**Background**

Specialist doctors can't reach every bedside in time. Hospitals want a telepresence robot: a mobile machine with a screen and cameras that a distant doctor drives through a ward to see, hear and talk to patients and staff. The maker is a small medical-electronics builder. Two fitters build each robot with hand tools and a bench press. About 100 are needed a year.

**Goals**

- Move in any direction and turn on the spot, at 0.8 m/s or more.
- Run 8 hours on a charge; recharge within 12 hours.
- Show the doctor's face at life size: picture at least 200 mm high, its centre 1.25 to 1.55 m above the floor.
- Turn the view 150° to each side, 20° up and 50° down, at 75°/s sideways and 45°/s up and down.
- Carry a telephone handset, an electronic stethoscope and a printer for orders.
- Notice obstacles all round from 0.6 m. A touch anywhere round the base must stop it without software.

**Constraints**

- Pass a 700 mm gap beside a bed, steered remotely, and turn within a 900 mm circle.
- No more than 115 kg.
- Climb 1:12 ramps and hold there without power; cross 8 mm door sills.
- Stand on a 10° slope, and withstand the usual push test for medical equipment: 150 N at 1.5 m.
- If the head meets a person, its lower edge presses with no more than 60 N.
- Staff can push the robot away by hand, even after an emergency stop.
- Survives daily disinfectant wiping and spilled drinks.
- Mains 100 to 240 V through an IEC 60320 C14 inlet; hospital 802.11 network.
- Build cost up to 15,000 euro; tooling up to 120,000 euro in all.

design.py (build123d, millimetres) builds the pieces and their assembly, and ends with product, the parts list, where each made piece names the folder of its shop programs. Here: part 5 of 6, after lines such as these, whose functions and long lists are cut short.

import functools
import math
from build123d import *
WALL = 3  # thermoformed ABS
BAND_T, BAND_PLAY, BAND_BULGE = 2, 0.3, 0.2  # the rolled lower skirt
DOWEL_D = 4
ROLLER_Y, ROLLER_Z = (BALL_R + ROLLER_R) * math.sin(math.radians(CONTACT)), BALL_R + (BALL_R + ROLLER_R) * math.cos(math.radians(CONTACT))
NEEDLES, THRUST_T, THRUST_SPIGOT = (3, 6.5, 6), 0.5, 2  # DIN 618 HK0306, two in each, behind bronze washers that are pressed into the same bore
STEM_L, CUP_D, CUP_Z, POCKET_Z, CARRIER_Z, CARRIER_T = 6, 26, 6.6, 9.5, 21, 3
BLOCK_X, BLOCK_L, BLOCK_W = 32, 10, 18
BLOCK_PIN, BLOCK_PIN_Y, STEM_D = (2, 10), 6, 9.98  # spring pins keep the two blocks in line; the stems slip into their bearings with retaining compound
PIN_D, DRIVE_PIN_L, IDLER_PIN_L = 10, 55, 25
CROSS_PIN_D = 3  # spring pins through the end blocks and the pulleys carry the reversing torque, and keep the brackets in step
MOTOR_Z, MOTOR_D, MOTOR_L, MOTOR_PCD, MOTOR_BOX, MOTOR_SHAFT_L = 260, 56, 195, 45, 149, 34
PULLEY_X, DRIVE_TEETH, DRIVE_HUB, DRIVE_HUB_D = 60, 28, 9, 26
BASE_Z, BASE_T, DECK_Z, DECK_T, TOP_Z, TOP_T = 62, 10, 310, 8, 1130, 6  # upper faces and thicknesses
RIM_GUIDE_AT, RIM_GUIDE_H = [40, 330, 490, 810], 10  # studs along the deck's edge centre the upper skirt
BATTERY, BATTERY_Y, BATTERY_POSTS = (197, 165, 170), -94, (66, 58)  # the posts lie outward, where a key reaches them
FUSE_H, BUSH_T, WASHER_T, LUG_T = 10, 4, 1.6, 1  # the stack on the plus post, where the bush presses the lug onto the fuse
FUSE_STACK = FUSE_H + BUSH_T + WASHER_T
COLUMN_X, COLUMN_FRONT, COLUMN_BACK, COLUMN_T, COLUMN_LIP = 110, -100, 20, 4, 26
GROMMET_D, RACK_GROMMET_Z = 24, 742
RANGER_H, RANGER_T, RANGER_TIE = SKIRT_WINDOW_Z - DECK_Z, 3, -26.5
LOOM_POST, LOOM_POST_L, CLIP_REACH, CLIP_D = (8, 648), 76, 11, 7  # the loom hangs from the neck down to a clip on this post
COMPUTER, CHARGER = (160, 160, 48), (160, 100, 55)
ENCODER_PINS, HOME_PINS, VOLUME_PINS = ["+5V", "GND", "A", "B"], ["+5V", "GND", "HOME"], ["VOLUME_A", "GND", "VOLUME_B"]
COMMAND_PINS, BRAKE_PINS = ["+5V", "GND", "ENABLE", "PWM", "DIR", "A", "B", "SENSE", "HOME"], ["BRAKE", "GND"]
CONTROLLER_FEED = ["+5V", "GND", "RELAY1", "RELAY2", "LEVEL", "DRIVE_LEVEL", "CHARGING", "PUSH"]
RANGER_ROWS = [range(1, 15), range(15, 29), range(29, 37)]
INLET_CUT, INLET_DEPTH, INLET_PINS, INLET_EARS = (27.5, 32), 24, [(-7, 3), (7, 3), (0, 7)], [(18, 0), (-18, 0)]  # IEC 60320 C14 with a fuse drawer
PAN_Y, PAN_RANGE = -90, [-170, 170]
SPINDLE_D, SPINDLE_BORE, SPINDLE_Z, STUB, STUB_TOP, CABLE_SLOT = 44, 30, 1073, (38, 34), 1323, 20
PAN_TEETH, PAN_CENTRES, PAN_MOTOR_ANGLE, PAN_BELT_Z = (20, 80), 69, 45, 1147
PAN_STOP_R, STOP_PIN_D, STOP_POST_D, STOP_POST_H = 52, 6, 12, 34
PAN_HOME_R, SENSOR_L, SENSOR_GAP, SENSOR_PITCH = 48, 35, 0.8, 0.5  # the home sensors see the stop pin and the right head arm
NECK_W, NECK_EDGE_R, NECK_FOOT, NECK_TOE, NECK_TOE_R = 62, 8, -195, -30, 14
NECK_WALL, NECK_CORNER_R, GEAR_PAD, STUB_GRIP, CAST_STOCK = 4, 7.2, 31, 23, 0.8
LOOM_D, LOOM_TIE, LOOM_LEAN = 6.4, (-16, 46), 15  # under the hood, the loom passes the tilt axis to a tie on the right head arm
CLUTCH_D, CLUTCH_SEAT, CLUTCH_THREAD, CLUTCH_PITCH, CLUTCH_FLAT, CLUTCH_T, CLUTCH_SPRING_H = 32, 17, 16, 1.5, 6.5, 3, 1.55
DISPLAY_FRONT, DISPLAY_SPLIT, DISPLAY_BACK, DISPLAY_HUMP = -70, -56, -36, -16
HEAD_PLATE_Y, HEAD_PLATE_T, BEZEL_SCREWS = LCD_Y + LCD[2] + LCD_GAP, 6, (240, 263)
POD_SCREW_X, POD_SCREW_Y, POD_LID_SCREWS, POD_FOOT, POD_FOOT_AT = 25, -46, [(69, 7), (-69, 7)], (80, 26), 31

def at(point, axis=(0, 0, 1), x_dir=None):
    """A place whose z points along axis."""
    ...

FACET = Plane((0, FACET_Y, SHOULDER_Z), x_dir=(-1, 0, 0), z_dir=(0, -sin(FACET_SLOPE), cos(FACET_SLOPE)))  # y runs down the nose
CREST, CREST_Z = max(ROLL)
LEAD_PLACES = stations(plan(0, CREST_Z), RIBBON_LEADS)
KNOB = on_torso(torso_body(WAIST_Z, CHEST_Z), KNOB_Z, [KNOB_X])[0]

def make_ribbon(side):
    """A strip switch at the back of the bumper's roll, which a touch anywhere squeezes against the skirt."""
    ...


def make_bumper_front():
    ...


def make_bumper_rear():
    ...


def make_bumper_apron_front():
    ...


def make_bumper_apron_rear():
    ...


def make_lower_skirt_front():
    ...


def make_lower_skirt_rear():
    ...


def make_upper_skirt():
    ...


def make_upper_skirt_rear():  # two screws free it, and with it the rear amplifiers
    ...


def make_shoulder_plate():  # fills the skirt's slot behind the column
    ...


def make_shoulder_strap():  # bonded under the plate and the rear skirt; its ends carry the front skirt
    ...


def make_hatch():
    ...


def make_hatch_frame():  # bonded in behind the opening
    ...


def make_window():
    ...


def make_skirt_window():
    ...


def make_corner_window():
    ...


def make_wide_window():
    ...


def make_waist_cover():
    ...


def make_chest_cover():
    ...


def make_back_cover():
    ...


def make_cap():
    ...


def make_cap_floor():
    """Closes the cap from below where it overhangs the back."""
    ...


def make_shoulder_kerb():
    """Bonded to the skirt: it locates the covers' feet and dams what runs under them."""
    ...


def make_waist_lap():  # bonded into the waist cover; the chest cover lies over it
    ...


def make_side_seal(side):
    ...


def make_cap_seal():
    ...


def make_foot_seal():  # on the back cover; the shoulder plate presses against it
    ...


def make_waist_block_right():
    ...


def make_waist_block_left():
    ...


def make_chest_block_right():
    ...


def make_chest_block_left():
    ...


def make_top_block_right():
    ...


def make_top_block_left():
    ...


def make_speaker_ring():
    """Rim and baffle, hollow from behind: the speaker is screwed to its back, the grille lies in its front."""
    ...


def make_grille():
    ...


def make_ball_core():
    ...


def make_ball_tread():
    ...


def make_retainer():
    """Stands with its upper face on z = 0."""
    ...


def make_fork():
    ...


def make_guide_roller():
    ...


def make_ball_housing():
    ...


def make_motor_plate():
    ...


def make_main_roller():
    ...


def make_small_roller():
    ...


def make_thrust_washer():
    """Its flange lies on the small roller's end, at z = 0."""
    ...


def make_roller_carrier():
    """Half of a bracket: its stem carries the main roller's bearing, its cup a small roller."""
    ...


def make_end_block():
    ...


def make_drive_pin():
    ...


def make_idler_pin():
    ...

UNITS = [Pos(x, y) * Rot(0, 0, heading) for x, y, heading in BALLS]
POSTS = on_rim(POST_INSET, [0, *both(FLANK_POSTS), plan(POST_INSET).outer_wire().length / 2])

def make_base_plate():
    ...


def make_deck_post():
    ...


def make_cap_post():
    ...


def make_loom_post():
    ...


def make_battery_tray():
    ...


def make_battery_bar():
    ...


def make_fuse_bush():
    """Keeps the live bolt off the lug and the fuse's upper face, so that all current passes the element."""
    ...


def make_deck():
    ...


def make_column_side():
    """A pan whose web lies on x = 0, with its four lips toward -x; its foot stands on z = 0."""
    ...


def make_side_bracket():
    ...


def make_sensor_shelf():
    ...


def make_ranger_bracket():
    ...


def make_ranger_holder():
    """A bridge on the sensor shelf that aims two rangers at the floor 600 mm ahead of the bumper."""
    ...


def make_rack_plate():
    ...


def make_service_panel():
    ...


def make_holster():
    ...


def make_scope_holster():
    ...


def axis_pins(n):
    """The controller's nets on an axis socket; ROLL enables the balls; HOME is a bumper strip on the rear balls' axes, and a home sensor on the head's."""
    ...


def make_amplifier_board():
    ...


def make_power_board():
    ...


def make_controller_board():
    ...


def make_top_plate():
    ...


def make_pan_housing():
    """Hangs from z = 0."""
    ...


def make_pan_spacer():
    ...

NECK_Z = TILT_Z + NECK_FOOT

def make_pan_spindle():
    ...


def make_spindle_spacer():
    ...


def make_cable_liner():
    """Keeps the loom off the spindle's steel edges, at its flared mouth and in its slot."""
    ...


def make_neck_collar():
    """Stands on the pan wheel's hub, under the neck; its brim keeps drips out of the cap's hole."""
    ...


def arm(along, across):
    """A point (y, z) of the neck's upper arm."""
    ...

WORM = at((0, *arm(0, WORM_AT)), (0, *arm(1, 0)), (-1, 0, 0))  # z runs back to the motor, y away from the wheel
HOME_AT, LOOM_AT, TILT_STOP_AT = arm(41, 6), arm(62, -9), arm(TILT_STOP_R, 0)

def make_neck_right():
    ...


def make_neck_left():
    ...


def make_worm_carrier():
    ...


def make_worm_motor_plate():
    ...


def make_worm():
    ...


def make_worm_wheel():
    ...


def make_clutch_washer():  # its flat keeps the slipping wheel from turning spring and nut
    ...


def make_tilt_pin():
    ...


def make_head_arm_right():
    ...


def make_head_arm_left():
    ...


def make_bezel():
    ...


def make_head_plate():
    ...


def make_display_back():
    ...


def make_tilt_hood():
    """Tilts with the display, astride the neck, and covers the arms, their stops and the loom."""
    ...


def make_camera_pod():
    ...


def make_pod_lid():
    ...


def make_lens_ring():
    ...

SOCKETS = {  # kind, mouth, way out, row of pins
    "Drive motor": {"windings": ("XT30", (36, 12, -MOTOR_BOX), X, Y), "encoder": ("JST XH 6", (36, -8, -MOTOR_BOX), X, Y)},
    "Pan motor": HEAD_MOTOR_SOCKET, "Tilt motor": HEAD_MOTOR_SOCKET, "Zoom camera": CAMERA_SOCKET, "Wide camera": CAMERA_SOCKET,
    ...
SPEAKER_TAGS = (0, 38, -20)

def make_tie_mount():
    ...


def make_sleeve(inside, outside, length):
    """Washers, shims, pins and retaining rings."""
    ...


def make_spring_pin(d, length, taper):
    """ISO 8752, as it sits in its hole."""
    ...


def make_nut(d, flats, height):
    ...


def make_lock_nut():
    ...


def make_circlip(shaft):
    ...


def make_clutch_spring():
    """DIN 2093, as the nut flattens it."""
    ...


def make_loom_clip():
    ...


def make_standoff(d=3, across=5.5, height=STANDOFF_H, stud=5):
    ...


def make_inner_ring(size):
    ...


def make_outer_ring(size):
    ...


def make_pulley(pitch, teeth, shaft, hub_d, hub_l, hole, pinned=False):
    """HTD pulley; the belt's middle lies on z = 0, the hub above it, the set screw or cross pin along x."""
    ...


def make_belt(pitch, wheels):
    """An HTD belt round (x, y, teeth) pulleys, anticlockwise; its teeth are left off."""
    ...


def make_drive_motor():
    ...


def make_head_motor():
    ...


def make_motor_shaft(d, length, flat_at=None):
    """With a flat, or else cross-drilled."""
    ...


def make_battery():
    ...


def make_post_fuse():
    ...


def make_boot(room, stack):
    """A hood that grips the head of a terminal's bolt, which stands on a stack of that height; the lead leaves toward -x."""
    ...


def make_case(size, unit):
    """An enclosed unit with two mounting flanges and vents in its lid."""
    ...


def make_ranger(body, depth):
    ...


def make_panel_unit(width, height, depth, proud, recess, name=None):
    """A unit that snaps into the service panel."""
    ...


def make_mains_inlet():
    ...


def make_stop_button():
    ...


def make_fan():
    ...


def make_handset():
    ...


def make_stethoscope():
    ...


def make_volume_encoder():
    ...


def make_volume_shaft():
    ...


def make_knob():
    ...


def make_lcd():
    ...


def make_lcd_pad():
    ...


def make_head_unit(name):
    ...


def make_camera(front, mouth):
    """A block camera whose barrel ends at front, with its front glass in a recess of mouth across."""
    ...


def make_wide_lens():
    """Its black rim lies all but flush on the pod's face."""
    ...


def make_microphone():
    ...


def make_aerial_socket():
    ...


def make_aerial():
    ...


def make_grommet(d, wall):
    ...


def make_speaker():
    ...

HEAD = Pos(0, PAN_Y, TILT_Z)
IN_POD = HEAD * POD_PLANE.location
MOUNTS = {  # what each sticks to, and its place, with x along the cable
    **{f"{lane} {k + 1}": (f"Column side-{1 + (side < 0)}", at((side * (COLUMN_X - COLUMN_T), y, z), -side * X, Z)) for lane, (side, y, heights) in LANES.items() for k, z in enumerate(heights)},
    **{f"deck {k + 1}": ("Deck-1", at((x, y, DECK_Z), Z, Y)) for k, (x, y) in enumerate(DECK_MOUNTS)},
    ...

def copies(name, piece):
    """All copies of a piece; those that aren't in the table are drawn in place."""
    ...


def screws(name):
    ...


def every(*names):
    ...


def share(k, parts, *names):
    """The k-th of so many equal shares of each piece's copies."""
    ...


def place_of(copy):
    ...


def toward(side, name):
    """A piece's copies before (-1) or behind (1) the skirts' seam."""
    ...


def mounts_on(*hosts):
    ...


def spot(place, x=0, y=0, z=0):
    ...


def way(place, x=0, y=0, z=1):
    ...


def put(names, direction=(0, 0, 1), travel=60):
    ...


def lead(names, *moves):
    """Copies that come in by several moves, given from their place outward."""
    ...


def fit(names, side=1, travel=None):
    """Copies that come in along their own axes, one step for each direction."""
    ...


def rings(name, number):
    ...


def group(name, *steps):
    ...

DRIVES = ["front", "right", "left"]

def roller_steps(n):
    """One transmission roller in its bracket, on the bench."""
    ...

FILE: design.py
def drive_steps(k):
    """One ball drive, built up on the base plate."""
    out, numbers = way(UNITS[k], 1, 0, 0), (2 * k, 2 * k + 1)
    steps = roller_steps(2 * k) + roller_steps(2 * k + 1) + group(
        f"housing {k + 1}", put(f"Ball housing-{k + 1}"),
        *[put(f"@roller {n + 1}", travel=80) + put(f"@pin {2 * n + 1}", out) + put(f"@pin {2 * n + 2}", way(UNITS[k], -1, 0, 0)) + fit(share(n, 6, "Cross pin"), travel=20) for n in numbers],
        put(f"Motor plate-{k + 1}", out), fit(share(k, 3, "Motor plate screw")))
    for n in range(4 * k + 1, 4 * k + 5):
        steps += group(f"fork {n}", put(f"Fork-{n}"), put(f"Guide roller-{n}", (0, 0, -1)), fit(f"Guide pin-{n}", travel=60), put(f"Fork dowel-{n}")) + put(f"@fork {n}")
    pulleys = [2 * k + 1, 2 * k + 2, 7 + k]
    return (steps + put(f"@housing {k + 1}", travel=250) + fit(share(k, 3, "Housing bolt")) + fit(share(k, 3, "Drive motor", "Drive motor shaft"), -1, 36) + fit(share(k, 3, "Drive motor screw"))
            + fit([f"Drive pulley-{n}" for n in pulleys]) + fit([f"Pulley pin-{n}" for n in pulleys]) + [{"put": [f"Drive belt-{k + 1}"], "in_place": "wound"}]
            + group(f"ball {k + 1}", put(f"Ball core-{k + 1}"), [{"put": [f"Ball tread-{k + 1}"], "in_place": "poured"}]) + put(f"@ball {k + 1}", (0, 0, -1), 160)
            + put(f"Retainer-{k + 1}", (0, 0, -1)) + fit(share(k, 3, "Retainer screw")))


def ranger_steps(rangers, first):
    return [step for n, copy in enumerate(rangers, first) for step in group(f"ranger {n}", put(f"Ranger bracket-{n}"), fit(copy))
            + put(f"@ranger {n}", travel=80) + fit(f"Ranger foot screw-{n}")]


def bracket_steps(level):
    return put(f"Side bracket-{2 * level + 1}", (1, 0, 0)) + put(f"Side bracket-{2 * level + 2}", (-1, 0, 0)) + fit(share(level, 4, "Side bracket screw"))


def order():
    front, back, right, left, below = (0, -1, 0), (0, 1, 0), (1, 0, 0), (-1, 0, 0), (0, 0, -1)
    waist = every("Waist ranger")
    stages = [
        put("Base plate-1"), put("Battery tray-1", travel=20), fit(every("Tray screw")), *map(drive_steps, range(3)),
        put(every("Deck post")[:len(POSTS)]), fit(every("Post bolt")),
        put("Battery-1", right, 300), put("Battery-2", left, 300), fit(every("Tie rod"), travel=20), put("Battery bar-1"), put(every("Tie rod nut", "Main fuse")),
        put("Fuse bush-1"), put("Fuse washer-1"), fit(every("Fuse bolt", "Terminal bolt")), put(every("Fuse boot", "Terminal boot")),
        group("deck", put("Deck-1"), fit(mounts_on("Deck"), travel=10), put(every("Deck post")[len(POSTS):]), fit(share(0, 2, "Shoulder post screw"))), put("@deck"), put(every("Rim guide")), fit(every("Deck screw")),
        put(every("Column side")), *[lead(share(k, 2, "Column screw"), (0, 0, 14), (x, 0, 0), (0, 100, 0)) for k, x in enumerate((-30, 30))],
        fit(mounts_on("Column"), travel=30), put("Rack plate-1", front), fit(every("Rack screw")), fit(every("Standoff", "Rack grommet", "Loom post"), travel=10), fit("Loom clip-1"), fit(every("Loom screw")),
        fit(every("Power board", "Controller board", "Amplifier board", "Computer", "Charger")), fit(every("Board screw", "Case screw")), bracket_steps(0), ranger_steps(every("Ranger"), 1),
        group("skirt", put("Upper skirt-1"), put("Hatch frame-1", -FACET.z_dir, 30), put("Shoulder kerb-1"), fit(toward(-1, "Skirt window"), -1, 10)),
        put("@skirt", front, 560), fit(every("Shoulder screw")), put("Hatch-1", FACET.z_dir, 20), fit(every("Hatch screw")),
        bracket_steps(1), put("Sensor shelf-1", front, 120), fit(every("Shelf screw")), ranger_steps(waist[:3] + waist[5:], RANGER_ROWS[2][0]),
        group("floor rangers", put("Ranger holder-1"), fit(waist[3:5]), fit(every("Holder screw"))), put("@floor rangers"), fit(every("Ranger foot screw")[-2:]), bracket_steps(2),
        group("waist", put("Waist cover-1"), put(every("Waist block right", "Waist block left", "Waist lap"), back), fit(share(0, 2, "Block insert")), fit(every("Window", "Wide window"), travel=10)),
        put("@waist", front, 250), fit(share(0, 3, "Block screw")), bracket_steps(3),
        group("pan unit", put("Pan housing-1"), put(rings("Pan bearing", 1)), put("Pan spacer-1"), put(rings("Pan bearing", 2)), put("Top plate-1"), fit(every("Pan housing screw")),
              put("Pan spindle-1"), put("Spindle spacer-1", below), put("Spindle ring-1", below), put("Cable liner-1", below, 260), put("Home sensor-1"), put("Sensor nut-1"),
              put(every("Pan motor", "Pan motor shaft"), below), fit(share(0, 2, "Head motor screw")), put(every("Pan pinion", "Pan wheel"), travel=200),
              fit(["Head set screw-1", "Pan stop pin-1"]), [{"put": ["Pan belt-1"], "in_place": "wound"}], put(every("Pan stop post", "Cap post")), fit(every("Stop post screw", "Cap post screw"))),
        put("@pan unit", travel=130), fit(every("Top plate screw")),
        group("chest", put("Chest cover-1"), put(every("Chest block right", "Chest block left", "Top block right", "Top block left", "Cap seal"), back), fit(share(1, 2, "Block insert")),
              fit("Speaker ring-1"), fit("Grille-1"), fit("Speaker-1", -1),
              fit(every("Speaker screw", "Ring screw")), fit(every("Volume encoder", "Volume shaft"), -1), fit("Volume nut-1"), put("Knob-1", KNOB.z_dir, 20), fit("Knob screw-1")),
        put("@chest", front, 200), fit(every("Block screw")[2:]),
        group("cap", put("Cap-1"), put("Cap floor-1", below)), put("@cap", travel=180), fit(every("Cap screw")), put("Neck collar-1", travel=170),
        group("tilt motor", put(every("Tilt motor", "Tilt motor shaft")), fit("Worm motor plate-1", -1), fit(share(1, 2, "Head motor screw"))),
        group("worm drive", put("Worm carrier-1"), fit(rings("Worm nose bearing", 1), travel=60), fit("Worm-1", travel=60), fit(rings("Worm tail bearing", 1)),
              put("@tilt motor", way(WORM)), fit(every("Worm plate screw")), fit("Head set screw-2")),
        group("tilt gear", put("Tilt pin-1"), *[put(copy, right) for copy in every("Worm wheel", "Clutch washer", "Clutch spring", "Clutch nut")], put("@worm drive", way(WORM, 0, 1, 0))),
        group("neck", put("Neck right-1"), fit(mounts_on("Neck")), put(rings("Tilt bearing", 1), left), put(every("Neck dowel"), left), put("@tilt gear", left, 80),
              fit([*every("Gear dowel"), "Tilt stop pin-1"]), fit(every("Neck side screw")[1:3]), put("Home sensor-2", right), put("Sensor nut-2", left)),
        put("@neck", right), fit("Neck side screw-1"), fit("Grommet-1", travel=20),
        group("neck lid", put("Neck left-1"), put(rings("Tilt bearing", 2), right), fit("Tilt stop pin-2")), put("@neck lid", left), fit(every("Neck screw") + every("Neck side screw")[3:]),
        put("Head arm right-1", right), put("Head arm left-1", left), fit(every("Arm washer")), fit(every("Arm screw")), fit(mounts_on("Head")),
        group("pod", put("Camera pod-1"), fit(every("Pod insert")), fit(every("Zoom camera", "Wide camera", "Microphone"), travel=120), fit(every("Camera screw", "Microphone screw")), fit("Lens ring-1")),
        group("head plate", put("Head plate-1"), fit(every("LCD controller", "Radio hub")), fit(every("Head unit screw")), put(every("LCD pad"), front)),
        group("head back", put("Display back-1"), put("@pod"), lead(every("Pod screw"), (0, 0, -10), (0, -30, 0)), fit(every("Aerial socket"), -1), fit(every("Aerial nut")), fit(every("Aerial")),
              fit(every("Display sleeve")), put("@head plate", front, 20), fit("Pod lid-1"), fit(every("Pod lid screw"))),
        # The head goes on open: the loom is led in and plugged through the plate's windows, and the screen closes it from the front
        put("@head back", front, 150), fit(every("Display screw")),
        group("screen", put("Bezel-1"), put("LCD panel-1", back)), lead("@screen", (0, -4.5, 0), (0, -3.8, -1.4), (0, -3, -2.6), (0, -90, 0)), fit(every("Bezel screw")), fit("Wide lens-1", -1),
        put("Tilt hood-1", back, 200), fit(every("Hood screw")),
        group("panel", put("Service panel-1"), fit(every("Stop button", "Printer", "Port module", "Mains inlet", "Main switch", "Brake switch", "Holster", "Scope holster"), travel=60),
              fit(every("Stop button nut", "Fan"), -1, 60), fit(every("Fan screw", "Holster screw", "Earth screw", "Inlet screw")), fit(every("Earth lock washer")), fit(every("Earth nut", "Inlet nut"), travel=10)),
        put("@panel", back, 80), fit(every("Panel screw")),
        group("back", put("Back cover-1"), put(every("Side seal right", "Side seal left", "Foot seal"), front)), put("@back", back, 150), fit(every("Back screw")),
        # With its apron off, screws from the side free a lower skirt with its roll; the front one uncovers fuse and batteries
        *[group(f"bumper {end}", put(f"Bumper switch {end}-1"), [{"put": [f"Bumper {end}-1"], "in_place": "poured"}])
          + group(f"band {end}", put(f"Lower skirt {end}-1"), put(f"@bumper {end}", side, travel)) + put(f"@band {end}", side, travel) for end, side, travel in (("front", front, 560), ("rear", back, 170))],
        fit(every("Skirt screw")), put("Bumper apron front-1", below, 80), put("Bumper apron rear-1", below, 80), fit(every("Apron screw")),
        group("rear skirt", put("Upper skirt rear-1"), put("Shoulder strap-1", below), put("Shoulder plate-1"), fit(toward(1, "Skirt window") + every("Corner window"), -1, 10)),
        put("@rear skirt", back, 240), put(every("Shoulder washer"), travel=10), fit(share(1, 2, "Shoulder post screw")),
        lead(every("Handset", "Stethoscope"), (0, 0, 48), (0, 60, 0)),
    ]
    return [step for stage in stages for step in stage]


# ---- Wiring
# Mains: inlet with a 5 A fuse, earthed to the bare panel by a stud of its own -> charger, 29.8 V 5 A -> power board J2 (Mains, Charge). While it senses the charger, the controller holds the base still.
# The charger's 30 V output carries the running load meanwhile. Off the mains, the power board cuts all loads when the pack falls under 22 V.
# 24 V: two 12 V 45 Ah batteries in series, 40 A post fuse under an insulated bolt -> power board J1 (Battery, Battery link).
# 24 V drives, cut by the stop button and the main switch (Panel): 3 x 15 A to the ball amplifiers, which limit at 12 A (Drive supply), 2 x 3 A to pan and tilt (Upper supply).
# They pass two 70 A relays in series; the first charges the amplifiers through a resistor across the second. The controller reads the drive rail, and so finds a welded contact.
# 12 V 10 A: computer (Upper supply), through it the screen and the hub (Head loom), and the fan (Panel). 5 V, fused at 2 A: controller, encoders, home sensors, 36 rangers (Controller supply).
# Each motor, with its encoder, brake, home sensor or bumper strip, hangs on its own amplifier (Motor, Encoder, Bumper, Pan, Head loom), which the controller commands (Command).
# Each bumper strip ends in an 8k2 resistor: a touch, a broken lead or a plug left off disables the ball amplifiers in hardware.
# Springs apply the balls' brakes whenever their enable or the drive rail is off; the stop button takes both away.
# To push the robot by hand, the brake switch feeds the coils straight from the battery through a 2 A fuse, even when it is stopped, switched off or cut off (Panel, Drive supply).
# The hub makes the 5 V for cameras, microphone and radio in the head; printer and ports are fed by the computer's USB.
POWER, CONTROL, TRUNK_SLACK = "Power board-1", "Controller board-1", 15
SPLICES = [9, 4, 13, 23, 18, 27, 31, 35]  # the supply is spliced on the trunk before these rangers; a row's first splice feeds its others
XT_PINS = ((2, 2), (1, 1))  # plus, minus
SIGNAL_COLOURS = ["red", "black", "white", "yellow", "orange", "green", "blue", "violet", "grey", "brown", "pink"]


def header(board, number):
    return {"board": board if isinstance(board, str) else f"Amplifier board-{board}", "ref": f"J{number}", "keyed": "labelled, and by the length of its branch"}


def plug(copy, name, **more):
    kind, mouth, out, row = SOCKETS[copy.rpartition("-")[0]][name]
    return terminal(copy, kind, mouth, out, row, **more)


def terminal(copy, kind, point, out, row=(1, 0, 0), **more):
    place = place_of(copy)
    return {"on": copy, "by": kind, "at": spot(place, *point), "out": way(place, *out), "row": way(place, *row)} | more


def pair(start, end, size, amps, nets=("+24V", "GND"), pins=((1, 1), (2, 2))):
    return [[net, f"{start}.{a}", f"{end}.{b}", f"{size} {colour}", amps] for net, (a, b), colour in zip(nets, pins, SIGNAL_COLOURS)]


def signals(start, end, nets, size="AWG26", shift=0, amps=0.1):
    return [[net, f"{start}.{k + 1}", f"{end}.{k + 1 + shift}", f"{size} {SIGNAL_COLOURS[k]}", *[amps] * (net in ("+5V", "GND"))] for k, net in enumerate(nets) if net]


def command(start, end, axis):
    return signals(start, end, [net and (net if net == pin else f"{net}>{pin}") for net, pin in zip(axis_pins(axis), COMMAND_PINS)])


def harness(name, step, ends, runs, wires=(), cables=(), holds=None, **tied):
    """The ties that the runs name are added from the list of mounts."""
    named = [stop for run in runs for stop in (run["via"] if isinstance(run, dict) else run) if isinstance(stop, str)]
    ties = {key: {"tie": copy, "at": spot(place_of(copy), z=7), "along": way(place_of(copy), 1, 0, 0)} | tied for key, copy in zip(MOUNTS, every("Tie mount")) if key in named}
    return {"name": name, "after": step, "ends": ends, "holds": ties | (holds or {}), "runs": runs, "wires": list(wires), "cables": list(cables)}


def ready_made(name, after, a, b, kind, d, *route):
    return harness(name, after, {"a": a, "b": b}, [["a", *route, "b"]], cables=[{"kind": kind, "d": d, "from": "a", "to": "b"}])


def ranger_chain(name, after, number, row, feed, **holds):
    """A trunk that is tied to each bracket, with a loop to each sensor; the feed meets it between two ties. Each sensor has its own pair from the nearest splice."""
    ends, runs, supply, splices = {"board": header(CONTROL, number)}, list(feed), ("+5V", "GND"), [n for n in SPLICES if n in row]
    wires = pair("board", f"splice{splices[0]}", "AWG26", 0.45, supply)
    wires += [wire for n in splices[1:] for wire in pair(f"splice{splices[0]}", f"splice{n}", "AWG26", 0.15, supply)]
    brackets, fed = {tuple(spot(place_of(copy))): copy for copy in every("Ranger bracket")}, int(feed[-1][-1][3:])
    for k, n in enumerate(row):
        copy = every("Ranger", "Waist ranger")[n - 1]
        place = place_of(copy)
        onward = math.copysign(1, place.position.X) * (1 if n >= fed or row is RANGER_ROWS[2] else -1)
        ends[f"ir{n}"] = plug(copy, "signal", keyed="by the length of its branch")
        nearest = min(splices, key=lambda before: abs(before - 0.5 - n))
        wires += [*pair(f"splice{nearest}", f"ir{n}", "AWG26", 0.03, supply, ((1, 3), (2, 2))), [f"IR{n}", f"board.{k + 3}", f"ir{n}.1", "AWG28 white"]]
        if bracket := brackets.get(tuple(spot(place))):
            holds[f"tie{n}"] = {"tie": bracket, "at": spot(place, 0, RANGER_TIE, -RANGER_T - 3), "along": way(place, onward, 0, 0)}
            runs.append([f"tie{n}", 54, spot(place, 6 * onward, -20, -15), spot(place, 12, -4, -15), f"ir{n}"])
            if k and n != fed:
                a, b = Vector(holds[f"tie{n - 1}"]["at"]), Vector(holds[f"tie{n}"]["at"])
                crest, length = spot(Pos((a + b) / 2), z=TRUNK_SLACK), round((b - a).length) + TRUNK_SLACK
                if n in splices:
                    ends[f"splice{n}"] = {"by": "splice", "at": crest, "along": way(at(a, b - a)), "row": [0, 0, 1], "pitch": 3}
                    runs.append([f"tie{n - 1}", length // 2, f"splice{n}", length // 2, f"tie{n}"])
                else:
                    runs.append([f"tie{n - 1}", length, crest, f"tie{n}"])
    return harness(name, after, ends, runs, wires, holds=holds)

def base_harnesses():
    laid, upward = "Side bracket screw-4", [0, 0, 1]

    def lug(copy, side):
        return terminal(copy, "ring M6", (BATTERY_POSTS[0], side * BATTERY_POSTS[1], BATTERY[2] + 4), (-1, 0, 0), upward)

    found = [  # the plus lead's ring lies round the fuse bush's stem, and its barrel starts at the bush's rim
        harness("Battery", "Terminal bolt-3", {"plus": terminal("Main fuse-1", "ring M8", (-9, 0, FUSE_H), (-1, 0, 0), upward), "minus": lug("Battery-2", -1), "board": header(POWER, 1) | {"after": "Hood screw-4"}},
                [["plus", 85, "battery 1", 140, [10, -60, 280], "fork"], ["minus", 100, "battery 2", 95, [-40, -60, 280], "fork"], ["fork", 36, "board"]],
                [["BAT", "plus.1", "board.2", "AWG10 silicone red", 25], ["GND", "minus.1", "board.1", "AWG10 silicone black", 25]], holds={"fork": {"at": [-34, -84, 305], "along": upward}}, after="@deck"),
        harness("Battery link", "Terminal bolt-3", {"a": lug("Battery-1", -1), "b": lug("Battery-2", 1)}, [["a", 115, "battery 3", 135, "battery 4", 115, "b"]],
                [["MIDDLE", "a.1", "b.1", "AWG10 silicone blue", 25]], after="@deck"),
        harness("Charge", laid, {"a": plug("Charger-1", "output"), "b": header(POWER, 2)}, [{"via": ["a", 155, [-105, -145, 385], [-76, -156, 335], "charger out", 120, [-56, -60, 346], "b"], "cover": "twisted"}],
                pair("a", "b", "AWG18", 5, ("CHARGE", "GND")) + pair("a", "b", "AWG18", 4, ("SUPPLY", "GND"), ((4, 4), (3, 3)))),
        harness("Drive supply", laid, {f"p{n}": header(POWER, n) for n in (3, 4, 5)} | {f"a{n}": header(n, 1) for n in (3, 4, 5)}
                | {f"b{n}": header(n, 6) for n in (3, 4, 5)} | {"release": header(POWER, 13)},
                [["p3", 80, [80, -52, 383], "supply 1"], ["p4", 90, [82, -52, 397], "supply 1"], ["p5", 105, [84, -52, 411], "supply 1"],
                 ["supply 1", 120, [72, -88, 320], "deck 1", 100, "deck 2", 100, [40, -295, 350], "a3"], ["supply 1", 120, [62, -52, 322], "deck 7", 80, "deck 3"],
                 ["deck 3", 100, [16, 120, 350], "a4"], ["deck 3", 190, [-10, 115, 370], [-62, 134, 378], "a5"],
                 ["release", 145, [76, -44, 446], [92, -52, 410], "supply 1"], ["deck 2", 70, [52, -272, 335], [42, -272, 347], "b3"],
                 ["deck 3", 70, [16, 95, 342], "b4"], ["deck 3", 160, [-5, 98, 352], [-70, 104, 360], "b5"]],
                [wire for n in (3, 4, 5) for wire in pair(f"p{n}", f"a{n}", "AWG16 silicone", 6, (f"+24V_{n - 2}>+24V", "GND"), XT_PINS)]
                + [["RELEASE", f"release.{n - 2}", f"b{n}.1", "AWG24 orange", 0.3] for n in (3, 4, 5)]),
        harness("Drive command", laid, {f"c{n}": header(CONTROL, n - 1) for n in (3, 4, 5)} | {f"a{n}": header(n, 4) for n in (3, 4, 5)},
                [["c3", 90, [-82, -55, 535], "command 2"], ["c4", 115, [-86, -55, 562], "command 2"], ["c5", 145, [-88, -55, 590], "command 2"], {"via": ["command 2", 145, "command 1"], "cover": "braid"},
                 ["command 1", 120, [-72, -88, 320], "deck 4", 100, "deck 5", 110, [-35, -296, 350], "a3"], {"via": ["command 1", 120, [-62, -52, 322], "deck 8", 80, "deck 6"], "cover": "braid"},
                 {"via": ["deck 6", 195, [0, 144, 335], [52, 154, 362], "a4"], "cover": "braid"}, ["deck 6", 110, [-20, 124, 345], "a5"]],
                [wire for n in (3, 4, 5) for wire in command(f"c{n}", f"a{n}", n - 2)]),
        harness("Controller supply", laid, {"a": header(POWER, 10), "b": header(CONTROL, 1)}, [["a", 60, "b"]], signals("a", "b", CONTROLLER_FEED, "AWG22", amps=1.5)),
    ]
    for k, side in enumerate(DRIVES):
        motor = f"Drive motor-{k + 1}"
        found += [harness(f"Motor {side}", laid, {"a": header(k + 3, 2), "b": plug(motor, "windings")}, [{"via": ["a", 130, "b"], "cover": "twisted"}], pair("a", "b", "AWG16 silicone", 6, ("MA", "MB"))),
                  harness(f"Encoder {side}", laid, {"a": header(k + 3, 3), "b": plug(motor, "encoder")}, [["a", 130, "b"]], signals("a", "b", ENCODER_PINS) + pair("a", "b", "AWG24", 0.3, BRAKE_PINS, ((5, 5), (6, 6))))]
    for k, (side, name) in enumerate(((1, "right"), (-1, "left"))):
        feed = [["board", 105, [side * 65, -50, 515], f"{name} row 2", 105, f"{name} row 1", 170, [side * 74, 5, 338], [side * 95, 32, 322], f"{name} row"],
                [f"{name} row", 105, f"tie{RANGER_ROWS[k][9]}"], [f"{name} row", 140, f"tie{RANGER_ROWS[k][10]}"]]
        found.append(ranger_chain(f"Rangers {name}", "Ranger foot screw-28", 7 + k, RANGER_ROWS[k], feed))
    for n, (end, plane) in enumerate(zip(("front", "rear"), LEAD_PLACES), 4):
        wall, rise = plane.location, DECK_Z - CREST_Z
        # The strip's lead parts at a plug under the deck; its loop lets the skirt come 180 mm off, which uncovers the plug
        inline = {"by": "JST SM 2", "at": spot(wall, 0, rise - 65, -40), "row": way(wall, 1, 0, 0), "keyed": "by its place"}
        strip = {"on": f"Bumper switch {end}-1", "by": "lead", "at": spot(wall, z=-BAND_T - 1), "out": way(wall, z=-1)}
        notch = [spot(wall, 0, rise + up, -inward) for up, inward in ((-10, 9), (2, 8), (10, 20), (6, 55))]
        loop = [spot(wall, 0, rise - down, -inward) for down, inward in ((55, 13), (100, 22), (155, 31), (110, 40))]
        found += [harness(f"Bumper {end}", laid, {"socket": inline | {"out": upward, "mates": f"Strip {end}.plug"}, "board": header(n, 5)},
                          [["socket", 50, f"strip {end}", 165, *notch, f"bumper {end}", 120, "board"]], pair("socket", "board", "AWG26", 0.01, ("HOME", "GND"), ((1, 3), (2, 2)))),
                  harness(f"Strip {end}", f"@band {end}", {"strip": strip, "plug": inline | {"out": [0, 0, -1], "mates": f"Bumper {end}.socket"}},
                          [["strip", 131, spot(wall, 0, 53, -10), "tape", 215, *loop, "plug"]], pair("strip", "plug", "AWG26", 0.01, ("HOME", "GND")),
                          holds={"tape": {"by": "tape", "on": f"Lower skirt {end}-1", "at": spot(wall, 0, rise - 74, -BAND_T - 3), "along": upward}})]
    return found


def body_harnesses():
    laid, inward = "Side bracket screw-4", (0, 0, -1)
    return [
        ranger_chain("Rangers waist", "Ranger foot screw-36", 9, RANGER_ROWS[2],
                     [{"via": ["board", 195, [12, -50, 660], [0, -55, 730], [0, COLUMN_FRONT, RACK_GROMMET_Z], "fork"], "cover": "braid"},
                      ["fork", 45, "ir32"], ["fork", 45, "ir33"], ["fork", 105, [40, -128, 722], "tie31"], ["fork", 105, [-40, -128, 722], "tie34"]], fork={"at": [0, -114, RACK_GROMMET_Z], "along": [0, -1, 0]}),
        *[harness(f"Command {name}", laid, {"a": header(CONTROL, n + 4), "b": header(n, 4)}, [["a", 80, "b"]], command("a", "b", n + 3)) for n, name in ((1, "pan"), (2, "tilt"))],
        harness("Upper supply", laid, {f"p{n}": header(POWER, n) for n in (6, 7, 8)} | {"a6": header(1, 1), "a7": header(2, 1), "pc": plug("Computer-1", "supply")},
                [["p6", 115, [84, -52, 430], "supply 2"], ["p7", 95, [84, -56, 445], "supply 2"], ["p8", 95, [55, -55, 474], "supply 2"], ["supply 2", 150, "supply 3"],
                 ["supply 3", 145, [70, -45, 690], [30, -48, 680], "a6"], ["supply 3", 245, [60, -34, 700], [-45, -36, 685], "a7"], ["supply 3", 135, "pc"]],
                [*pair("p6", "a6", "AWG22", 1.2, ("+24V_4>+24V", "GND"), XT_PINS), *pair("p7", "a7", "AWG22", 1.2, ("+24V_5>+24V", "GND"), XT_PINS),
                 *pair("p8", "pc", "AWG16", 6, ("+12V", "GND"), ((1, 1), (5, 2)))]),
        harness("Serial", laid, {"a": header(CONTROL, 10), "b": plug("Computer-1", "serial")}, [{"via": ["a", 80, "serial 1", 175, [60, -55, 750], "b"], "cover": "twisted"}], signals("a", "b", ["TX", "RX", "GND"])),
        harness("Pan", "Top plate screw-4", {"m": header(1, 2), "e": header(1, 3), "h": header(1, 5), "motor": plug("Pan motor-1", "motor"), "home": terminal("Home sensor-1", "lead", (0, 0, 0), inward)},
                [["m", 125, [55, -30, 720], "pan 1"], ["e", 150, [40, -25, 722], "pan 1"], ["h", 115, [70, -36, 720], "pan 1"], {"via": ["pan 1", 110, "pan 2", 85, "pan 3"], "cover": "braid"},
                 ["pan 3", 95, "motor"], ["pan 3", 205, [75, -75, 1040], "home"]],
                pair("m", "motor", "AWG22", 1.2, ("MA", "MB")) + signals("e", "motor", ENCODER_PINS, shift=2) + signals("h", "home", HOME_PINS)),
        harness("Speaker", "Top plate screw-4", {"a": plug("Computer-1", "audio"), "b": terminal("Speaker-1", "spade 2.8", SPEAKER_TAGS, inward, pitch=8)},
                [{"via": ["a", 175, [25, -68, 1020], [20, -95, 1056], "b"], "cover": "twisted"}], pair("a", "b", "AWG22", 1.1, ("SOUND+", "SOUND-"))),
        harness("Volume", "Top plate screw-4", {"a": header(CONTROL, 11), "b": plug("Volume encoder-1", "signal")},
                [["a", 110, [-80, -58, 640], "volume 1", 320, "volume 2", 180, [-66, -90, 1085], "b"]], signals("a", "b", VOLUME_PINS)),
        harness("Panel", "Hood screw-4", {"s": header(POWER, 11), "w": header(POWER, 12), "f": header(POWER, 9), "stop": terminal("Stop button-1", "ferrule", (0, 0, -45), inward, pitch=10),
                                            "switch": terminal("Main switch-1", "spade 4.8", (0, 0, -14), inward, pitch=9), "fan": terminal("Fan-1", "lead", (30, -18, -8), (1, 0, 0), (0, 1, 0)),
                                            "push": terminal("Brake switch-1", "spade 4.8", (0, 0, -14), inward, pitch=9)},
                [["s", 150, [45, -40, 455], "fork"], ["f", 95, [-10, -45, 468], "fork"], ["fork", 80, "panel 1"], ["w", 160, [-75, -25, 420], "panel 1"], ["panel 1", 165, [-65, -35, 610], "switch"],
                 ["panel 1", 140, "panel 2"], ["panel 2", 85, "fan"], ["panel 2", 130, "panel 3", 125, "panel 4", 125, "panel 5", 125, [-70, -55, 1052], "stop"],
                 ["panel 5", 150, [-50, -20, 1025], [-15, -40, 1040], "push"]],
                pair("s", "stop", "AWG22", 0.2, ("COIL_FEED", "STOP")) + pair("w", "switch", "AWG18", 4, ("LOGIC", "SWITCHED")) + pair("f", "fan", "AWG22", 0.1, ("FAN", "GND"))
                + pair("s", "push", "AWG22", 0.9, ("RELEASE_FEED", "RELEASE"), ((3, 1), (4, 2))),
                holds={"fork": {"at": [-50, -22, 468], "along": [-1, 0, 0]}}),
        harness("Mains", "Hood screw-4", {"inlet": terminal("Mains inlet-1", "spade 6.3", (0, INLET_PINS[0][1], -INLET_DEPTH), inward, pitch=14),
                                            "pe": terminal("Mains inlet-1", "spade 6.3", (*INLET_PINS[2], -INLET_DEPTH), inward),
                                            **{f"stud {n}": terminal(f"Earth lock washer-{n}", "ring M4", (0, 0, 0.5), (-1, 0, 0), (0, 0, 1)) for n in (1, 2)}, "charger": plug("Charger-1", "mains")},
                [["inlet", 95, [70, -28, 615], "mains 3"], ["pe", 115, [70, -28, 632], "mains 3"], ["stud 1", 130, [78, 6, 660], "mains 3"], ["stud 2", 150, [80, 2, 678], "mains 3"],
                 {"via": ["mains 3", 95, "mains 2", 95, "mains 1", 170, [68, -45, 342], "charger in", 155, [76, -156, 335], [110, -145, 385], "charger"], "cover": "sleeve"}],
                [["L", "inlet.1", "charger.1", "0.75 mm2 brown", 3.1], ["N", "inlet.2", "charger.2", "0.75 mm2 blue", 3.1],
                 ["PE", "pe.1", "stud 1.1", "0.75 mm2 green-yellow"], ["PE", "stud 2.1", "charger.3", "0.75 mm2 green-yellow"]]),
        ready_made("Printer", "Hood screw-4", plug("Computer-1", "printer"), plug("Printer-1", "usb"), "USB cable", 3.5, 160, [10, -5, 860]),
        ready_made("Ports", "Hood screw-4", plug("Computer-1", "ports"), plug("Port module-1", "usb"), "USB cable", 3.5, 135, [-55, 0, 860]),
        ready_made("Handset", "Handset-1", terminal("Handset-1", "lead", (0, 0, 20), (0, -1, 0)), plug("Port module-1", "handset"), "audio cable", 3.5, 330, [45, 55, 660], [10, 70, 620], [-22, 78, 700]),
        ready_made("Stethoscope", "Handset-1", terminal("Stethoscope-1", "lead", (0, 0, 20), (0, -1, 0)), plug("Port module-1", "scope"), "audio cable", 3.5, 300, [-42, 52, 720], [-52, 70, 670], [-62, 78, 725]),
    ]


def head_harnesses():
    def in_head(x, y, z):
        return spot(HEAD, x, y, z)

    threaded, laid, hung = {"fitted_in_place": True}, "Head unit screw-4", "Display screw-4"
    ends = {"m": header(2, 2), "e": header(2, 3), "h": header(2, 5), "video": plug("Computer-1", "video"), "usb": plug("Computer-1", "head"), "feed": plug("Computer-1", "outlets"),
            "motor": plug("Tilt motor-1", "motor"), "home": terminal("Home sensor-2", "lead", (0, 0, 0), (0, 0, -1)),
            "lcd": plug("LCD controller-1", "video", after=hung), "light": plug("LCD controller-1", "supply", keyed="labelled", after=hung, **threaded),
            "hub": plug("Radio hub-1", "usb", after=hung), "hub supply": plug("Radio hub-1", "supply", after=hung, **threaded)}
    # The cables hang loose for 670 mm along the pan axis, from the clip up to the spindle's slot: 250 degrees a metre at either stop
    runs = [["m", 135, [-60, -48, 730], "loom 1"], ["e", 130, [-76, -52, 726], "loom 1"], ["h", 165, [-48, -46, 736], "loom 1"],
            ["video", 185, [-40, -70, 1000], "loom 3"], ["usb", 170, [-55, -70, 995], "loom 3"], ["feed", 185, [-30, -62, 975], "loom 3"],
            {"via": ["loom 3", 135, "loom 2", 135, "loom 1", 150, [-85, -32, 610], [-40, -22, 608], "clip"], "cover": "braid"},
            ["clip", 835, [-14, -38, 900], [-4, -60, 1000], [0, PAN_Y, SPINDLE_Z], [0, PAN_Y, SPINDLE_Z + 80], [0, PAN_Y - 6, NECK_Z - 20], in_head(0, 24, -176), in_head(0, 70, -168), "neck"],
            ["neck", 100, in_head(8, 142, -80), "motor"], ["neck", 166, in_head(4, 118, -86), in_head(-11, *arm(80, 4)), "home"],
            ["neck", 160, in_head(12, 122, -84), in_head(-2, *arm(92, -6)), in_head(8, *arm(66, -9)), "grommet"],
            {"via": ["grommet", 128, in_head(54, *arm(46, -9)), in_head(54, 2, -4), "arm"], "cover": "braid"},
            ["arm", 245, in_head(35, -28, 88), in_head(-30, -34, 100), in_head(-100, -36, 85), "lcd"], ["arm", 235, in_head(35, -28, 84), in_head(-30, -36, 92), in_head(-84, -38, 65), "light"],
            ["arm", 160, in_head(48, -28, 90), in_head(68, -34, 104), in_head(86, -39, 80), "hub"], ["arm", 170, in_head(50, -26, 84), in_head(76, -30, 92), in_head(98, -38, 65), "hub supply"]]
    wires = (pair("m", "motor", "AWG22 flex", 1.2, ("MA", "MB")) + signals("e", "motor", ENCODER_PINS, "AWG28 flex", 2) + signals("h", "home", HOME_PINS, "AWG28 flex")
             + pair("feed", "light", "AWG24 flex", 1, ("+12V", "GND")) + pair("feed", "hub supply", "AWG26 flex", 0.55, ("+12V_HUB", "GND"), ((3, 1), (4, 3))))
    cables = [{"kind": "HDMI robot cable", "d": 3.2, "from": "video", "to": "lcd"}, {"kind": "USB robot cable", "d": 3, "from": "usb", "to": "hub"}]
    holds = {"clip": {"by": "Loom clip-1", "at": spot(place_of("Loom clip-1"), CLIP_REACH, 0, CLIP_D / 2 + 2), "along": [0, 0, 1]},
             "grommet": {"by": "Grommet-1", "at": in_head((NECK_W - NECK_WALL) / 2, *LOOM_AT), "along": [1, 0, 0]},
             "arm": {"tie": mounts_on("Head")[0], "at": spot(MOUNTS["arm"][1], z=7), "along": way(MOUNTS["arm"][1], 1, 0, 0), "after": hung}}
    folds = [in_head(x, y, -20) for x, y in ((-30, -41), (5, -40.5), (10, -43.5), (5, -46.5), (-24, -46.5), (-29, -49), (-24, -52))]  # in the plate's window: the screen can stand 100 mm off
    found = [harness("Head loom", "Neck side screw-1", ends, runs, wires, cables, holds),
             ready_made("Screen", laid, plug("LCD controller-1", "panel"), plug("LCD panel-1", "panel"), "FFC 20-way 0.5 pitch", 0.3, 150, *folds),
             harness("Microphone", "Pod screw-1", {"a": terminal("Microphone-1", "lead", (0, 0, 28), (0, 0, 1)), "b": plug("Radio hub-1", "microphone", keyed="labelled")},
                     [{"via": ["a", 345, spot(IN_POD, 0, 38, 96), spot(IN_POD, 0, 10, 50), in_head(0, POD_SCREW_Y, 138), in_head(20, -44, 116), in_head(110, -45, 90), "b"], "cover": "twisted"}],
                     signals("a", "b", ["MIC", "MIC_RETURN"], "AWG28"))]
    for side, camera in ((1, "Zoom camera"), (-1, "Wide camera")):
        route = [spot(IN_POD, side * 23, 0, 88), spot(IN_POD, side * 7, -2, 58), in_head(-side * 7, POD_SCREW_Y, 138), in_head(25, -36, 104 - 4 * side), in_head(100, -34, 78 - 4 * side)]
        found.append(ready_made(camera, "Pod screw-1", plug(f"{camera}-1", "usb"), plug("Radio hub-1", camera, keyed="labelled"), "USB cable", 2.8, 320, *route))
    for n, route in ((1, [305, in_head(-70, -34, 110), in_head(60, -28, 112), in_head(122, -30, 60)]), (2, [135, in_head(100, -38, 100)])):
        found.append(ready_made(f"Aerial {n}", "Aerial nut-1", terminal(f"Aerial socket-{n}", "lead", (0, 0, -8), (0, 0, -1)), plug("Radio hub-1", f"aerial {n}", exit=[1, 0, 0]), "coax", 1.13, *route))
    return found


if __name__ == "__main__":
    assembly = Compound(children=[
        *copies("Bumper front", make_bumper_front()),  # Bumper front
        *copies("Bumper rear", make_bumper_rear()),  # Bumper rear
        *copies("Bumper apron front", make_bumper_apron_front()),  # Bumper apron front
        *copies("Bumper apron rear", make_bumper_apron_rear()),  # Bumper apron rear
        *copies("Lower skirt front", make_lower_skirt_front()),  # Lower skirt front
        *copies("Lower skirt rear", make_lower_skirt_rear()),  # Lower skirt rear
        *copies("Upper skirt", make_upper_skirt()),  # Upper skirt
        *copies("Upper skirt rear", make_upper_skirt_rear()),  # Upper skirt rear
        *copies("Shoulder plate", make_shoulder_plate()),  # Shoulder plate
        *copies("Shoulder strap", make_shoulder_strap()),  # Shoulder strap
        *copies("Shoulder kerb", make_shoulder_kerb()),  # Shoulder kerb
        *copies("Hatch", make_hatch()),  # Hatch
        *copies("Hatch frame", make_hatch_frame()),  # Hatch frame
        *copies("Window", make_window()),  # Window
        *copies("Skirt window", make_skirt_window()),  # Skirt window
        *copies("Corner window", make_corner_window()),  # Corner window
        *copies("Wide window", make_wide_window()),  # Wide window
        *copies("Waist cover", make_waist_cover()),  # Waist cover
        *copies("Waist lap", make_waist_lap()),  # Waist lap
        *copies("Chest cover", make_chest_cover()),  # Chest cover
        *copies("Back cover", make_back_cover()),  # Back cover
        *copies("Cap", make_cap()),  # Cap
        *copies("Cap floor", make_cap_floor()),  # Cap floor
        *copies("Waist block right", make_waist_block_right()),  # Waist block right
        *copies("Waist block left", make_waist_block_left()),  # Waist block left
        *copies("Chest block right", make_chest_block_right()),  # Chest block right
        *copies("Chest block left", make_chest_block_left()),  # Chest block left
        *copies("Top block right", make_top_block_right()),  # Top block right
        *copies("Top block left", make_top_block_left()),  # Top block left
        *copies("Speaker ring", make_speaker_ring()),  # Speaker ring
        *copies("Grille", make_grille()),  # Grille
        *copies("Ball core", make_ball_core()),  # Ball core
        *copies("Ball tread", make_ball_tread()),  # Ball tread
        *copies("Retainer", make_retainer()),  # Retainer
        *copies("Fork", make_fork()),  # Fork
        *copies("Guide roller", make_guide_roller()),  # Guide roller
        *copies("Ball housing", make_ball_housing()),  # Ball housing
        *copies("Motor plate", make_motor_plate()),  # Motor plate
        *copies("Main roller", make_main_roller()),  # Main roller
        *copies("Small roller", make_small_roller()),  # Small roller
        *copies("Thrust washer", make_thrust_washer()),  # Thrust washer
        *copies("Roller carrier", make_roller_carrier()),  # Roller carrier
        *copies("End block", make_end_block()),  # End block
        *copies("Drive pin", make_drive_pin()),  # Drive pin
        *copies("Idler pin", make_idler_pin()),  # Idler pin
        *copies("Base plate", make_base_plate()),  # Base plate
        *copies("Deck post", make_deck_post()),  # Deck post
        *copies("Cap post", make_cap_post()),  # Cap post
        *copies("Loom post", make_loom_post()),  # Loom post
        *copies("Battery tray", make_battery_tray()),  # Battery tray
        *copies("Battery bar", make_battery_bar()),  # Battery bar
        *copies("Fuse bush", make_fuse_bush()),  # Fuse bush
        *copies("Deck", make_deck()),  # Deck
        *copies("Column side", make_column_side()),  # Column side
        *copies("Side bracket", make_side_bracket()),  # Side bracket
        *copies("Sensor shelf", make_sensor_shelf()),  # Sensor shelf
        *copies("Ranger bracket", make_ranger_bracket()),  # Ranger bracket
        *copies("Ranger holder", make_ranger_holder()),  # Ranger holder
        *copies("Rack plate", make_rack_plate()),  # Rack plate
        *copies("Service panel", make_service_panel()),  # Service panel
        *copies("Holster", make_holster()),  # Holster
        *copies("Scope holster", make_scope_holster()),  # Scope holster
        *copies("Amplifier board", make_amplifier_board()),  # Amplifier board
        *copies("Power board", make_power_board()),  # Power board
        *copies("Controller board", make_controller_board()),  # Controller board
        *copies("Top plate", make_top_plate()),  # Top plate
        *copies("Pan housing", make_pan_housing()),  # Pan housing
        *copies("Pan spacer", make_pan_spacer()),  # Pan spacer
        *copies("Pan spindle", make_pan_spindle()),  # Pan spindle
        *copies("Spindle spacer", make_spindle_spacer()),  # Spindle spacer
        *copies("Cable liner", make_cable_liner()),  # Cable liner
        *copies("Neck collar", make_neck_collar()),  # Neck collar
        *copies("Neck right", make_neck_right()),  # Neck right
        *copies("Neck left", make_neck_left()),  # Neck left
        *copies("Worm carrier", make_worm_carrier()),  # Worm carrier
        *copies("Worm motor plate", make_worm_motor_plate()),  # Worm motor plate
        *copies("Worm", make_worm()),  # Worm
        *copies("Worm wheel", make_worm_wheel()),  # Worm wheel
        *copies("Tilt pin", make_tilt_pin()),  # Tilt pin
        *copies("Clutch washer", make_clutch_washer()),  # Clutch washer
        *copies("Head arm right", make_head_arm_right()),  # Head arm right
        *copies("Head arm left", make_head_arm_left()),  # Head arm left
        *copies("Bezel", make_bezel()),  # Bezel
        *copies("Head plate", make_head_plate()),  # Head plate
        *copies("Display back", make_display_back()),  # Display back
        *copies("Tilt hood", make_tilt_hood()),  # Tilt hood
        *copies("Camera pod", make_camera_pod()),  # Camera pod
        *copies("Pod lid", make_pod_lid()),  # Pod lid
        *copies("Lens ring", make_lens_ring()),  # Lens ring
        *copies("Drive motor", make_drive_motor()),  # Drive motor
        *copies("Drive motor shaft", make_motor_shaft(PIN_D, MOTOR_SHAFT_L)),  # Drive motor shaft
        *copies("Pan motor", make_head_motor()),  # Pan motor
        *copies("Pan motor shaft", make_motor_shaft(6, 24, 2.5)),  # Pan motor shaft
        *copies("Tilt motor", make_head_motor()),  # Tilt motor
        *copies("Tilt motor shaft", make_motor_shaft(6, 24, 2.5)),  # Tilt motor shaft
        *copies("Drive pulley", make_pulley(5, DRIVE_TEETH, PIN_D, DRIVE_HUB_D, DRIVE_HUB, CROSS_PIN_D, pinned=True)),  # Drive pulley
        *copies("Pan pinion", make_pulley(3, PAN_TEETH[0], 6, 14, 7, 3)),  # Pan pinion
        *copies("Pan wheel", make_pulley(3, PAN_TEETH[1], SPINDLE_D + 0.04, 62, 12, STOP_PIN_D)),  # Pan wheel
        *copies("Drive belt", make_belt(5, [(-ROLLER_Y, ROLLER_Z, DRIVE_TEETH), (ROLLER_Y, ROLLER_Z, DRIVE_TEETH), (0, MOTOR_Z, DRIVE_TEETH)])),  # Drive belt
        *copies("Pan belt", make_belt(3, [(0, 0, PAN_TEETH[1]), (PAN_CENTRES, 0, PAN_TEETH[0])])),  # Pan belt
        *copies("Guide pin", make_sleeve(0, 6, 45)),  # Guide pin
        *copies("Carrier dowel", make_sleeve(0, 4, 16)),  # Carrier dowel
        *copies("Fork dowel", make_sleeve(0, DOWEL_D, 12)),  # Fork dowel
        *copies("Neck dowel", make_sleeve(0, DOWEL_D, 12)),  # Neck dowel
        *copies("Gear dowel", make_sleeve(0, DOWEL_D, 16)),  # Gear dowel
        *copies("Tilt stop pin", make_sleeve(0, STOP_PIN_D, 14)),  # Tilt stop pin
        *copies("Needle bearing", make_sleeve(NEEDLES[0] + 0.06, *NEEDLES[1:])),  # Needle bearing
        *copies("Block pin", make_spring_pin(*BLOCK_PIN, 0.45)),  # Block pin
        *copies("Cross pin", make_spring_pin(CROSS_PIN_D, BLOCK_W, 0.6)),  # Cross pin
        *copies("Pulley pin", make_spring_pin(CROSS_PIN_D, DRIVE_HUB_D, 0.6)),  # Pulley pin
        *copies("Pin circlip", make_circlip(PIN_D)),  # Pin circlip
        *copies("Clutch spring", make_clutch_spring()),  # Clutch spring
        *copies("Clutch nut", make_nut(CLUTCH_THREAD, 24, 8)),  # Clutch nut
        *copies("Inlet nut", make_nut(3, 5.5, 2.4)),  # Inlet nut
        *copies("Block insert", make_sleeve(4, 5, -8)),  # Block insert
        *copies("Fuse washer", make_sleeve(6.4, 12, WASHER_T)),  # Fuse washer
        *copies("Fuse boot", make_boot(31, FUSE_STACK)),  # Fuse boot
        *copies("Terminal boot", make_boot(17, LUG_T)),  # Terminal boot
        *copies("Display sleeve", make_sleeve(4.3, 7, DISPLAY_BACK - HEAD_PLATE_Y - HEAD_PLATE_T)),  # Display sleeve
        *copies("LCD pad", make_lcd_pad()),  # LCD pad
        *copies("Side seal right", make_side_seal(1)),  # Side seal right
        *copies("Side seal left", make_side_seal(-1)),  # Side seal left
        *copies("Cap seal", make_cap_seal()),  # Cap seal
        *copies("Foot seal", make_foot_seal()),  # Foot seal
        *copies("Bumper switch front", make_ribbon(-1)),  # Bumper switch front
        *copies("Bumper switch rear", make_ribbon(1)),  # Bumper switch rear
        *copies("Loom clip", make_loom_clip()),  # Loom clip
        *copies("Small roller pin", make_sleeve(0, 3, CUP_D)),  # Small roller pin
        *copies("Pan stop pin", make_spring_pin(STOP_PIN_D, 40, 1.3)),  # Pan stop pin
        *copies("Rim guide", make_standoff(6, 10, RIM_GUIDE_H, DECK_T)),  # Rim guide
        *copies("Earth nut", make_nut(4, 7, 3.2)),  # Earth nut
        *copies("Tie rod nut", make_lock_nut()),  # Tie rod nut
        *copies("Pod insert", make_sleeve(3, 4, -6)),  # Pod insert
        *copies("Knob", make_knob()),  # Knob
        *copies("Shoulder washer", make_sleeve(6.4, 18, 1.6)),  # Shoulder washer
        *copies("Arm washer", make_sleeve(5.3, 15, 1.2)),  # Arm washer
        *copies("Earth lock washer", make_sleeve(4.3, 8, 0.5)),  # Earth lock washer
        *copies("Spindle ring", make_circlip(40)),  # Spindle ring
        *copies("Pan stop post", make_sleeve(6.4, STOP_POST_D, STOP_POST_H)),  # Pan stop post
        *copies("Standoff", make_standoff()),  # Standoff
        *copies("Battery", make_battery()),  # Battery
        *copies("Main fuse", make_post_fuse()),  # Main fuse
        *copies("Charger", make_case(CHARGER, "Charger")),  # Charger
        *copies("Computer", make_case(COMPUTER, "Computer")),  # Computer
        *copies("Ranger", make_ranger(6.3, 13.5)),  # Ranger
        *copies("Waist ranger", make_ranger(14, 21.6)),  # Waist ranger
        *copies("Home sensor", make_sleeve(0, 5, SENSOR_L)),  # Home sensor
        *copies("Sensor nut", make_nut(5, 8, 2.5)),  # Sensor nut
        *copies("Speaker", make_speaker()),  # Speaker
        *copies("Volume encoder", make_volume_encoder()),  # Volume encoder
        *copies("Volume shaft", make_volume_shaft()),  # Volume shaft
        *copies("Volume nut", make_nut(7, 10, 2)),  # Volume nut
        *copies("Stop button", make_stop_button()),  # Stop button
        *copies("Stop button nut", make_sleeve(22, 29, 6)),  # Stop button nut
        *copies("Printer", make_panel_unit(76.6, 53.6, 45, 3, (2, 3), "Printer")),  # Printer
        *copies("Port module", make_panel_unit(63.6, 23.6, 28, 2, (6, 1), "Port module")),  # Port module
        *copies("Mains inlet", make_mains_inlet()),  # Mains inlet
        *copies("Main switch", make_panel_unit(19, 12.8, 14, 4, (5, 2))),  # Main switch
        *copies("Brake switch", make_panel_unit(19, 12.8, 14, 4, (5, 2))),  # Brake switch
        *copies("Fan", make_fan()),  # Fan
        *copies("Handset", make_handset()),  # Handset
        *copies("Stethoscope", make_stethoscope()),  # Stethoscope
        *copies("LCD panel", make_lcd()),  # LCD panel
        *copies("LCD controller", make_head_unit("LCD controller")),  # LCD controller
        *copies("Radio hub", make_head_unit("Radio hub")),  # Radio hub
        *copies("Zoom camera", make_camera(-5, 38)),  # Zoom camera
        *copies("Wide camera", make_camera(-0.3, 37)),  # Wide camera
        *copies("Wide lens", make_wide_lens()),  # Wide lens
        *copies("Microphone", make_microphone()),  # Microphone
        *copies("Aerial socket", make_aerial_socket()),  # Aerial socket
        *copies("Aerial nut", make_nut(6.35, 8, 2)),  # Aerial nut
        *copies("Aerial", make_aerial()),  # Aerial
        *copies("Grommet", make_grommet(LOOM_D, NECK_WALL)),  # Grommet
        *copies("Rack grommet", make_grommet(16, WALL)),  # Rack grommet
        *copies("Tie mount", make_tie_mount()),  # Tie mount
        *copies("Roller bearing inner", make_inner_ring("6800")),  # Roller bearing inner
        *copies("Roller bearing outer", make_outer_ring("6800")),  # Roller bearing outer
        *copies("Bracket bearing inner", make_inner_ring("6000")),  # Bracket bearing inner
        *copies("Bracket bearing outer", make_outer_ring("6000")),  # Bracket bearing outer
        *copies("Pan bearing inner", make_inner_ring("6808")),  # Pan bearing inner
        *copies("Pan bearing outer", make_outer_ring("6808")),  # Pan bearing outer
        *copies("Worm nose bearing inner", make_inner_ring("688")),  # Worm nose bearing inner
        *copies("Worm nose bearing outer", make_outer_ring("688")),  # Worm nose bearing outer
        *copies("Worm tail bearing inner", make_inner_ring("6801")),  # Worm tail bearing inner
        *copies("Worm tail bearing outer", make_outer_ring("6801")),  # Worm tail bearing outer
        *copies("Tilt bearing inner", make_inner_ring("6901")),  # Tilt bearing inner
        *copies("Tilt bearing outer", make_outer_ring("6901")),  # Tilt bearing outer
        *screws("Apron screw"),  # Apron screw
        *screws("Holder screw"),  # Holder screw
        *screws("Inlet screw"),  # Inlet screw
        *screws("Loom screw"),  # Loom screw
        *screws("Microphone screw"),  # Microphone screw
        *screws("Retainer screw"),  # Retainer screw
        *screws("Housing bolt"),  # Housing bolt
        *screws("Motor plate screw"),  # Motor plate screw
        *screws("Drive motor screw"),  # Drive motor screw
        *screws("Carrier screw"),  # Carrier screw
        *screws("Tray screw"),  # Tray screw
        *screws("Fuse bolt"),  # Fuse bolt
        *screws("Terminal bolt"),  # Terminal bolt
        *screws("Tie rod"),  # Tie rod
        *screws("Post bolt"),  # Post bolt
        *screws("Deck screw"),  # Deck screw
        *screws("Column screw"),  # Column screw
        *screws("Shoulder post screw"),  # Shoulder post screw
        *screws("Top plate screw"),  # Top plate screw
        *screws("Ring screw"),  # Ring screw
        *screws("Knob screw"),  # Knob screw
        *screws("Side bracket screw"),  # Side bracket screw
        *screws("Rack screw"),  # Rack screw
        *screws("Board screw"),  # Board screw
        *screws("Case screw"),  # Case screw
        *screws("Ranger foot screw"),  # Ranger foot screw
        *screws("Shelf screw"),  # Shelf screw
        *screws("Skirt screw"),  # Skirt screw
        *screws("Shoulder screw"),  # Shoulder screw
        *screws("Hatch screw"),  # Hatch screw
        *screws("Block screw"),  # Block screw
        *screws("Speaker screw"),  # Speaker screw
        *screws("Panel screw"),  # Panel screw
        *screws("Back screw"),  # Back screw
        *screws("Earth screw"),  # Earth screw
        *screws("Fan screw"),  # Fan screw
        *screws("Holster screw"),  # Holster screw
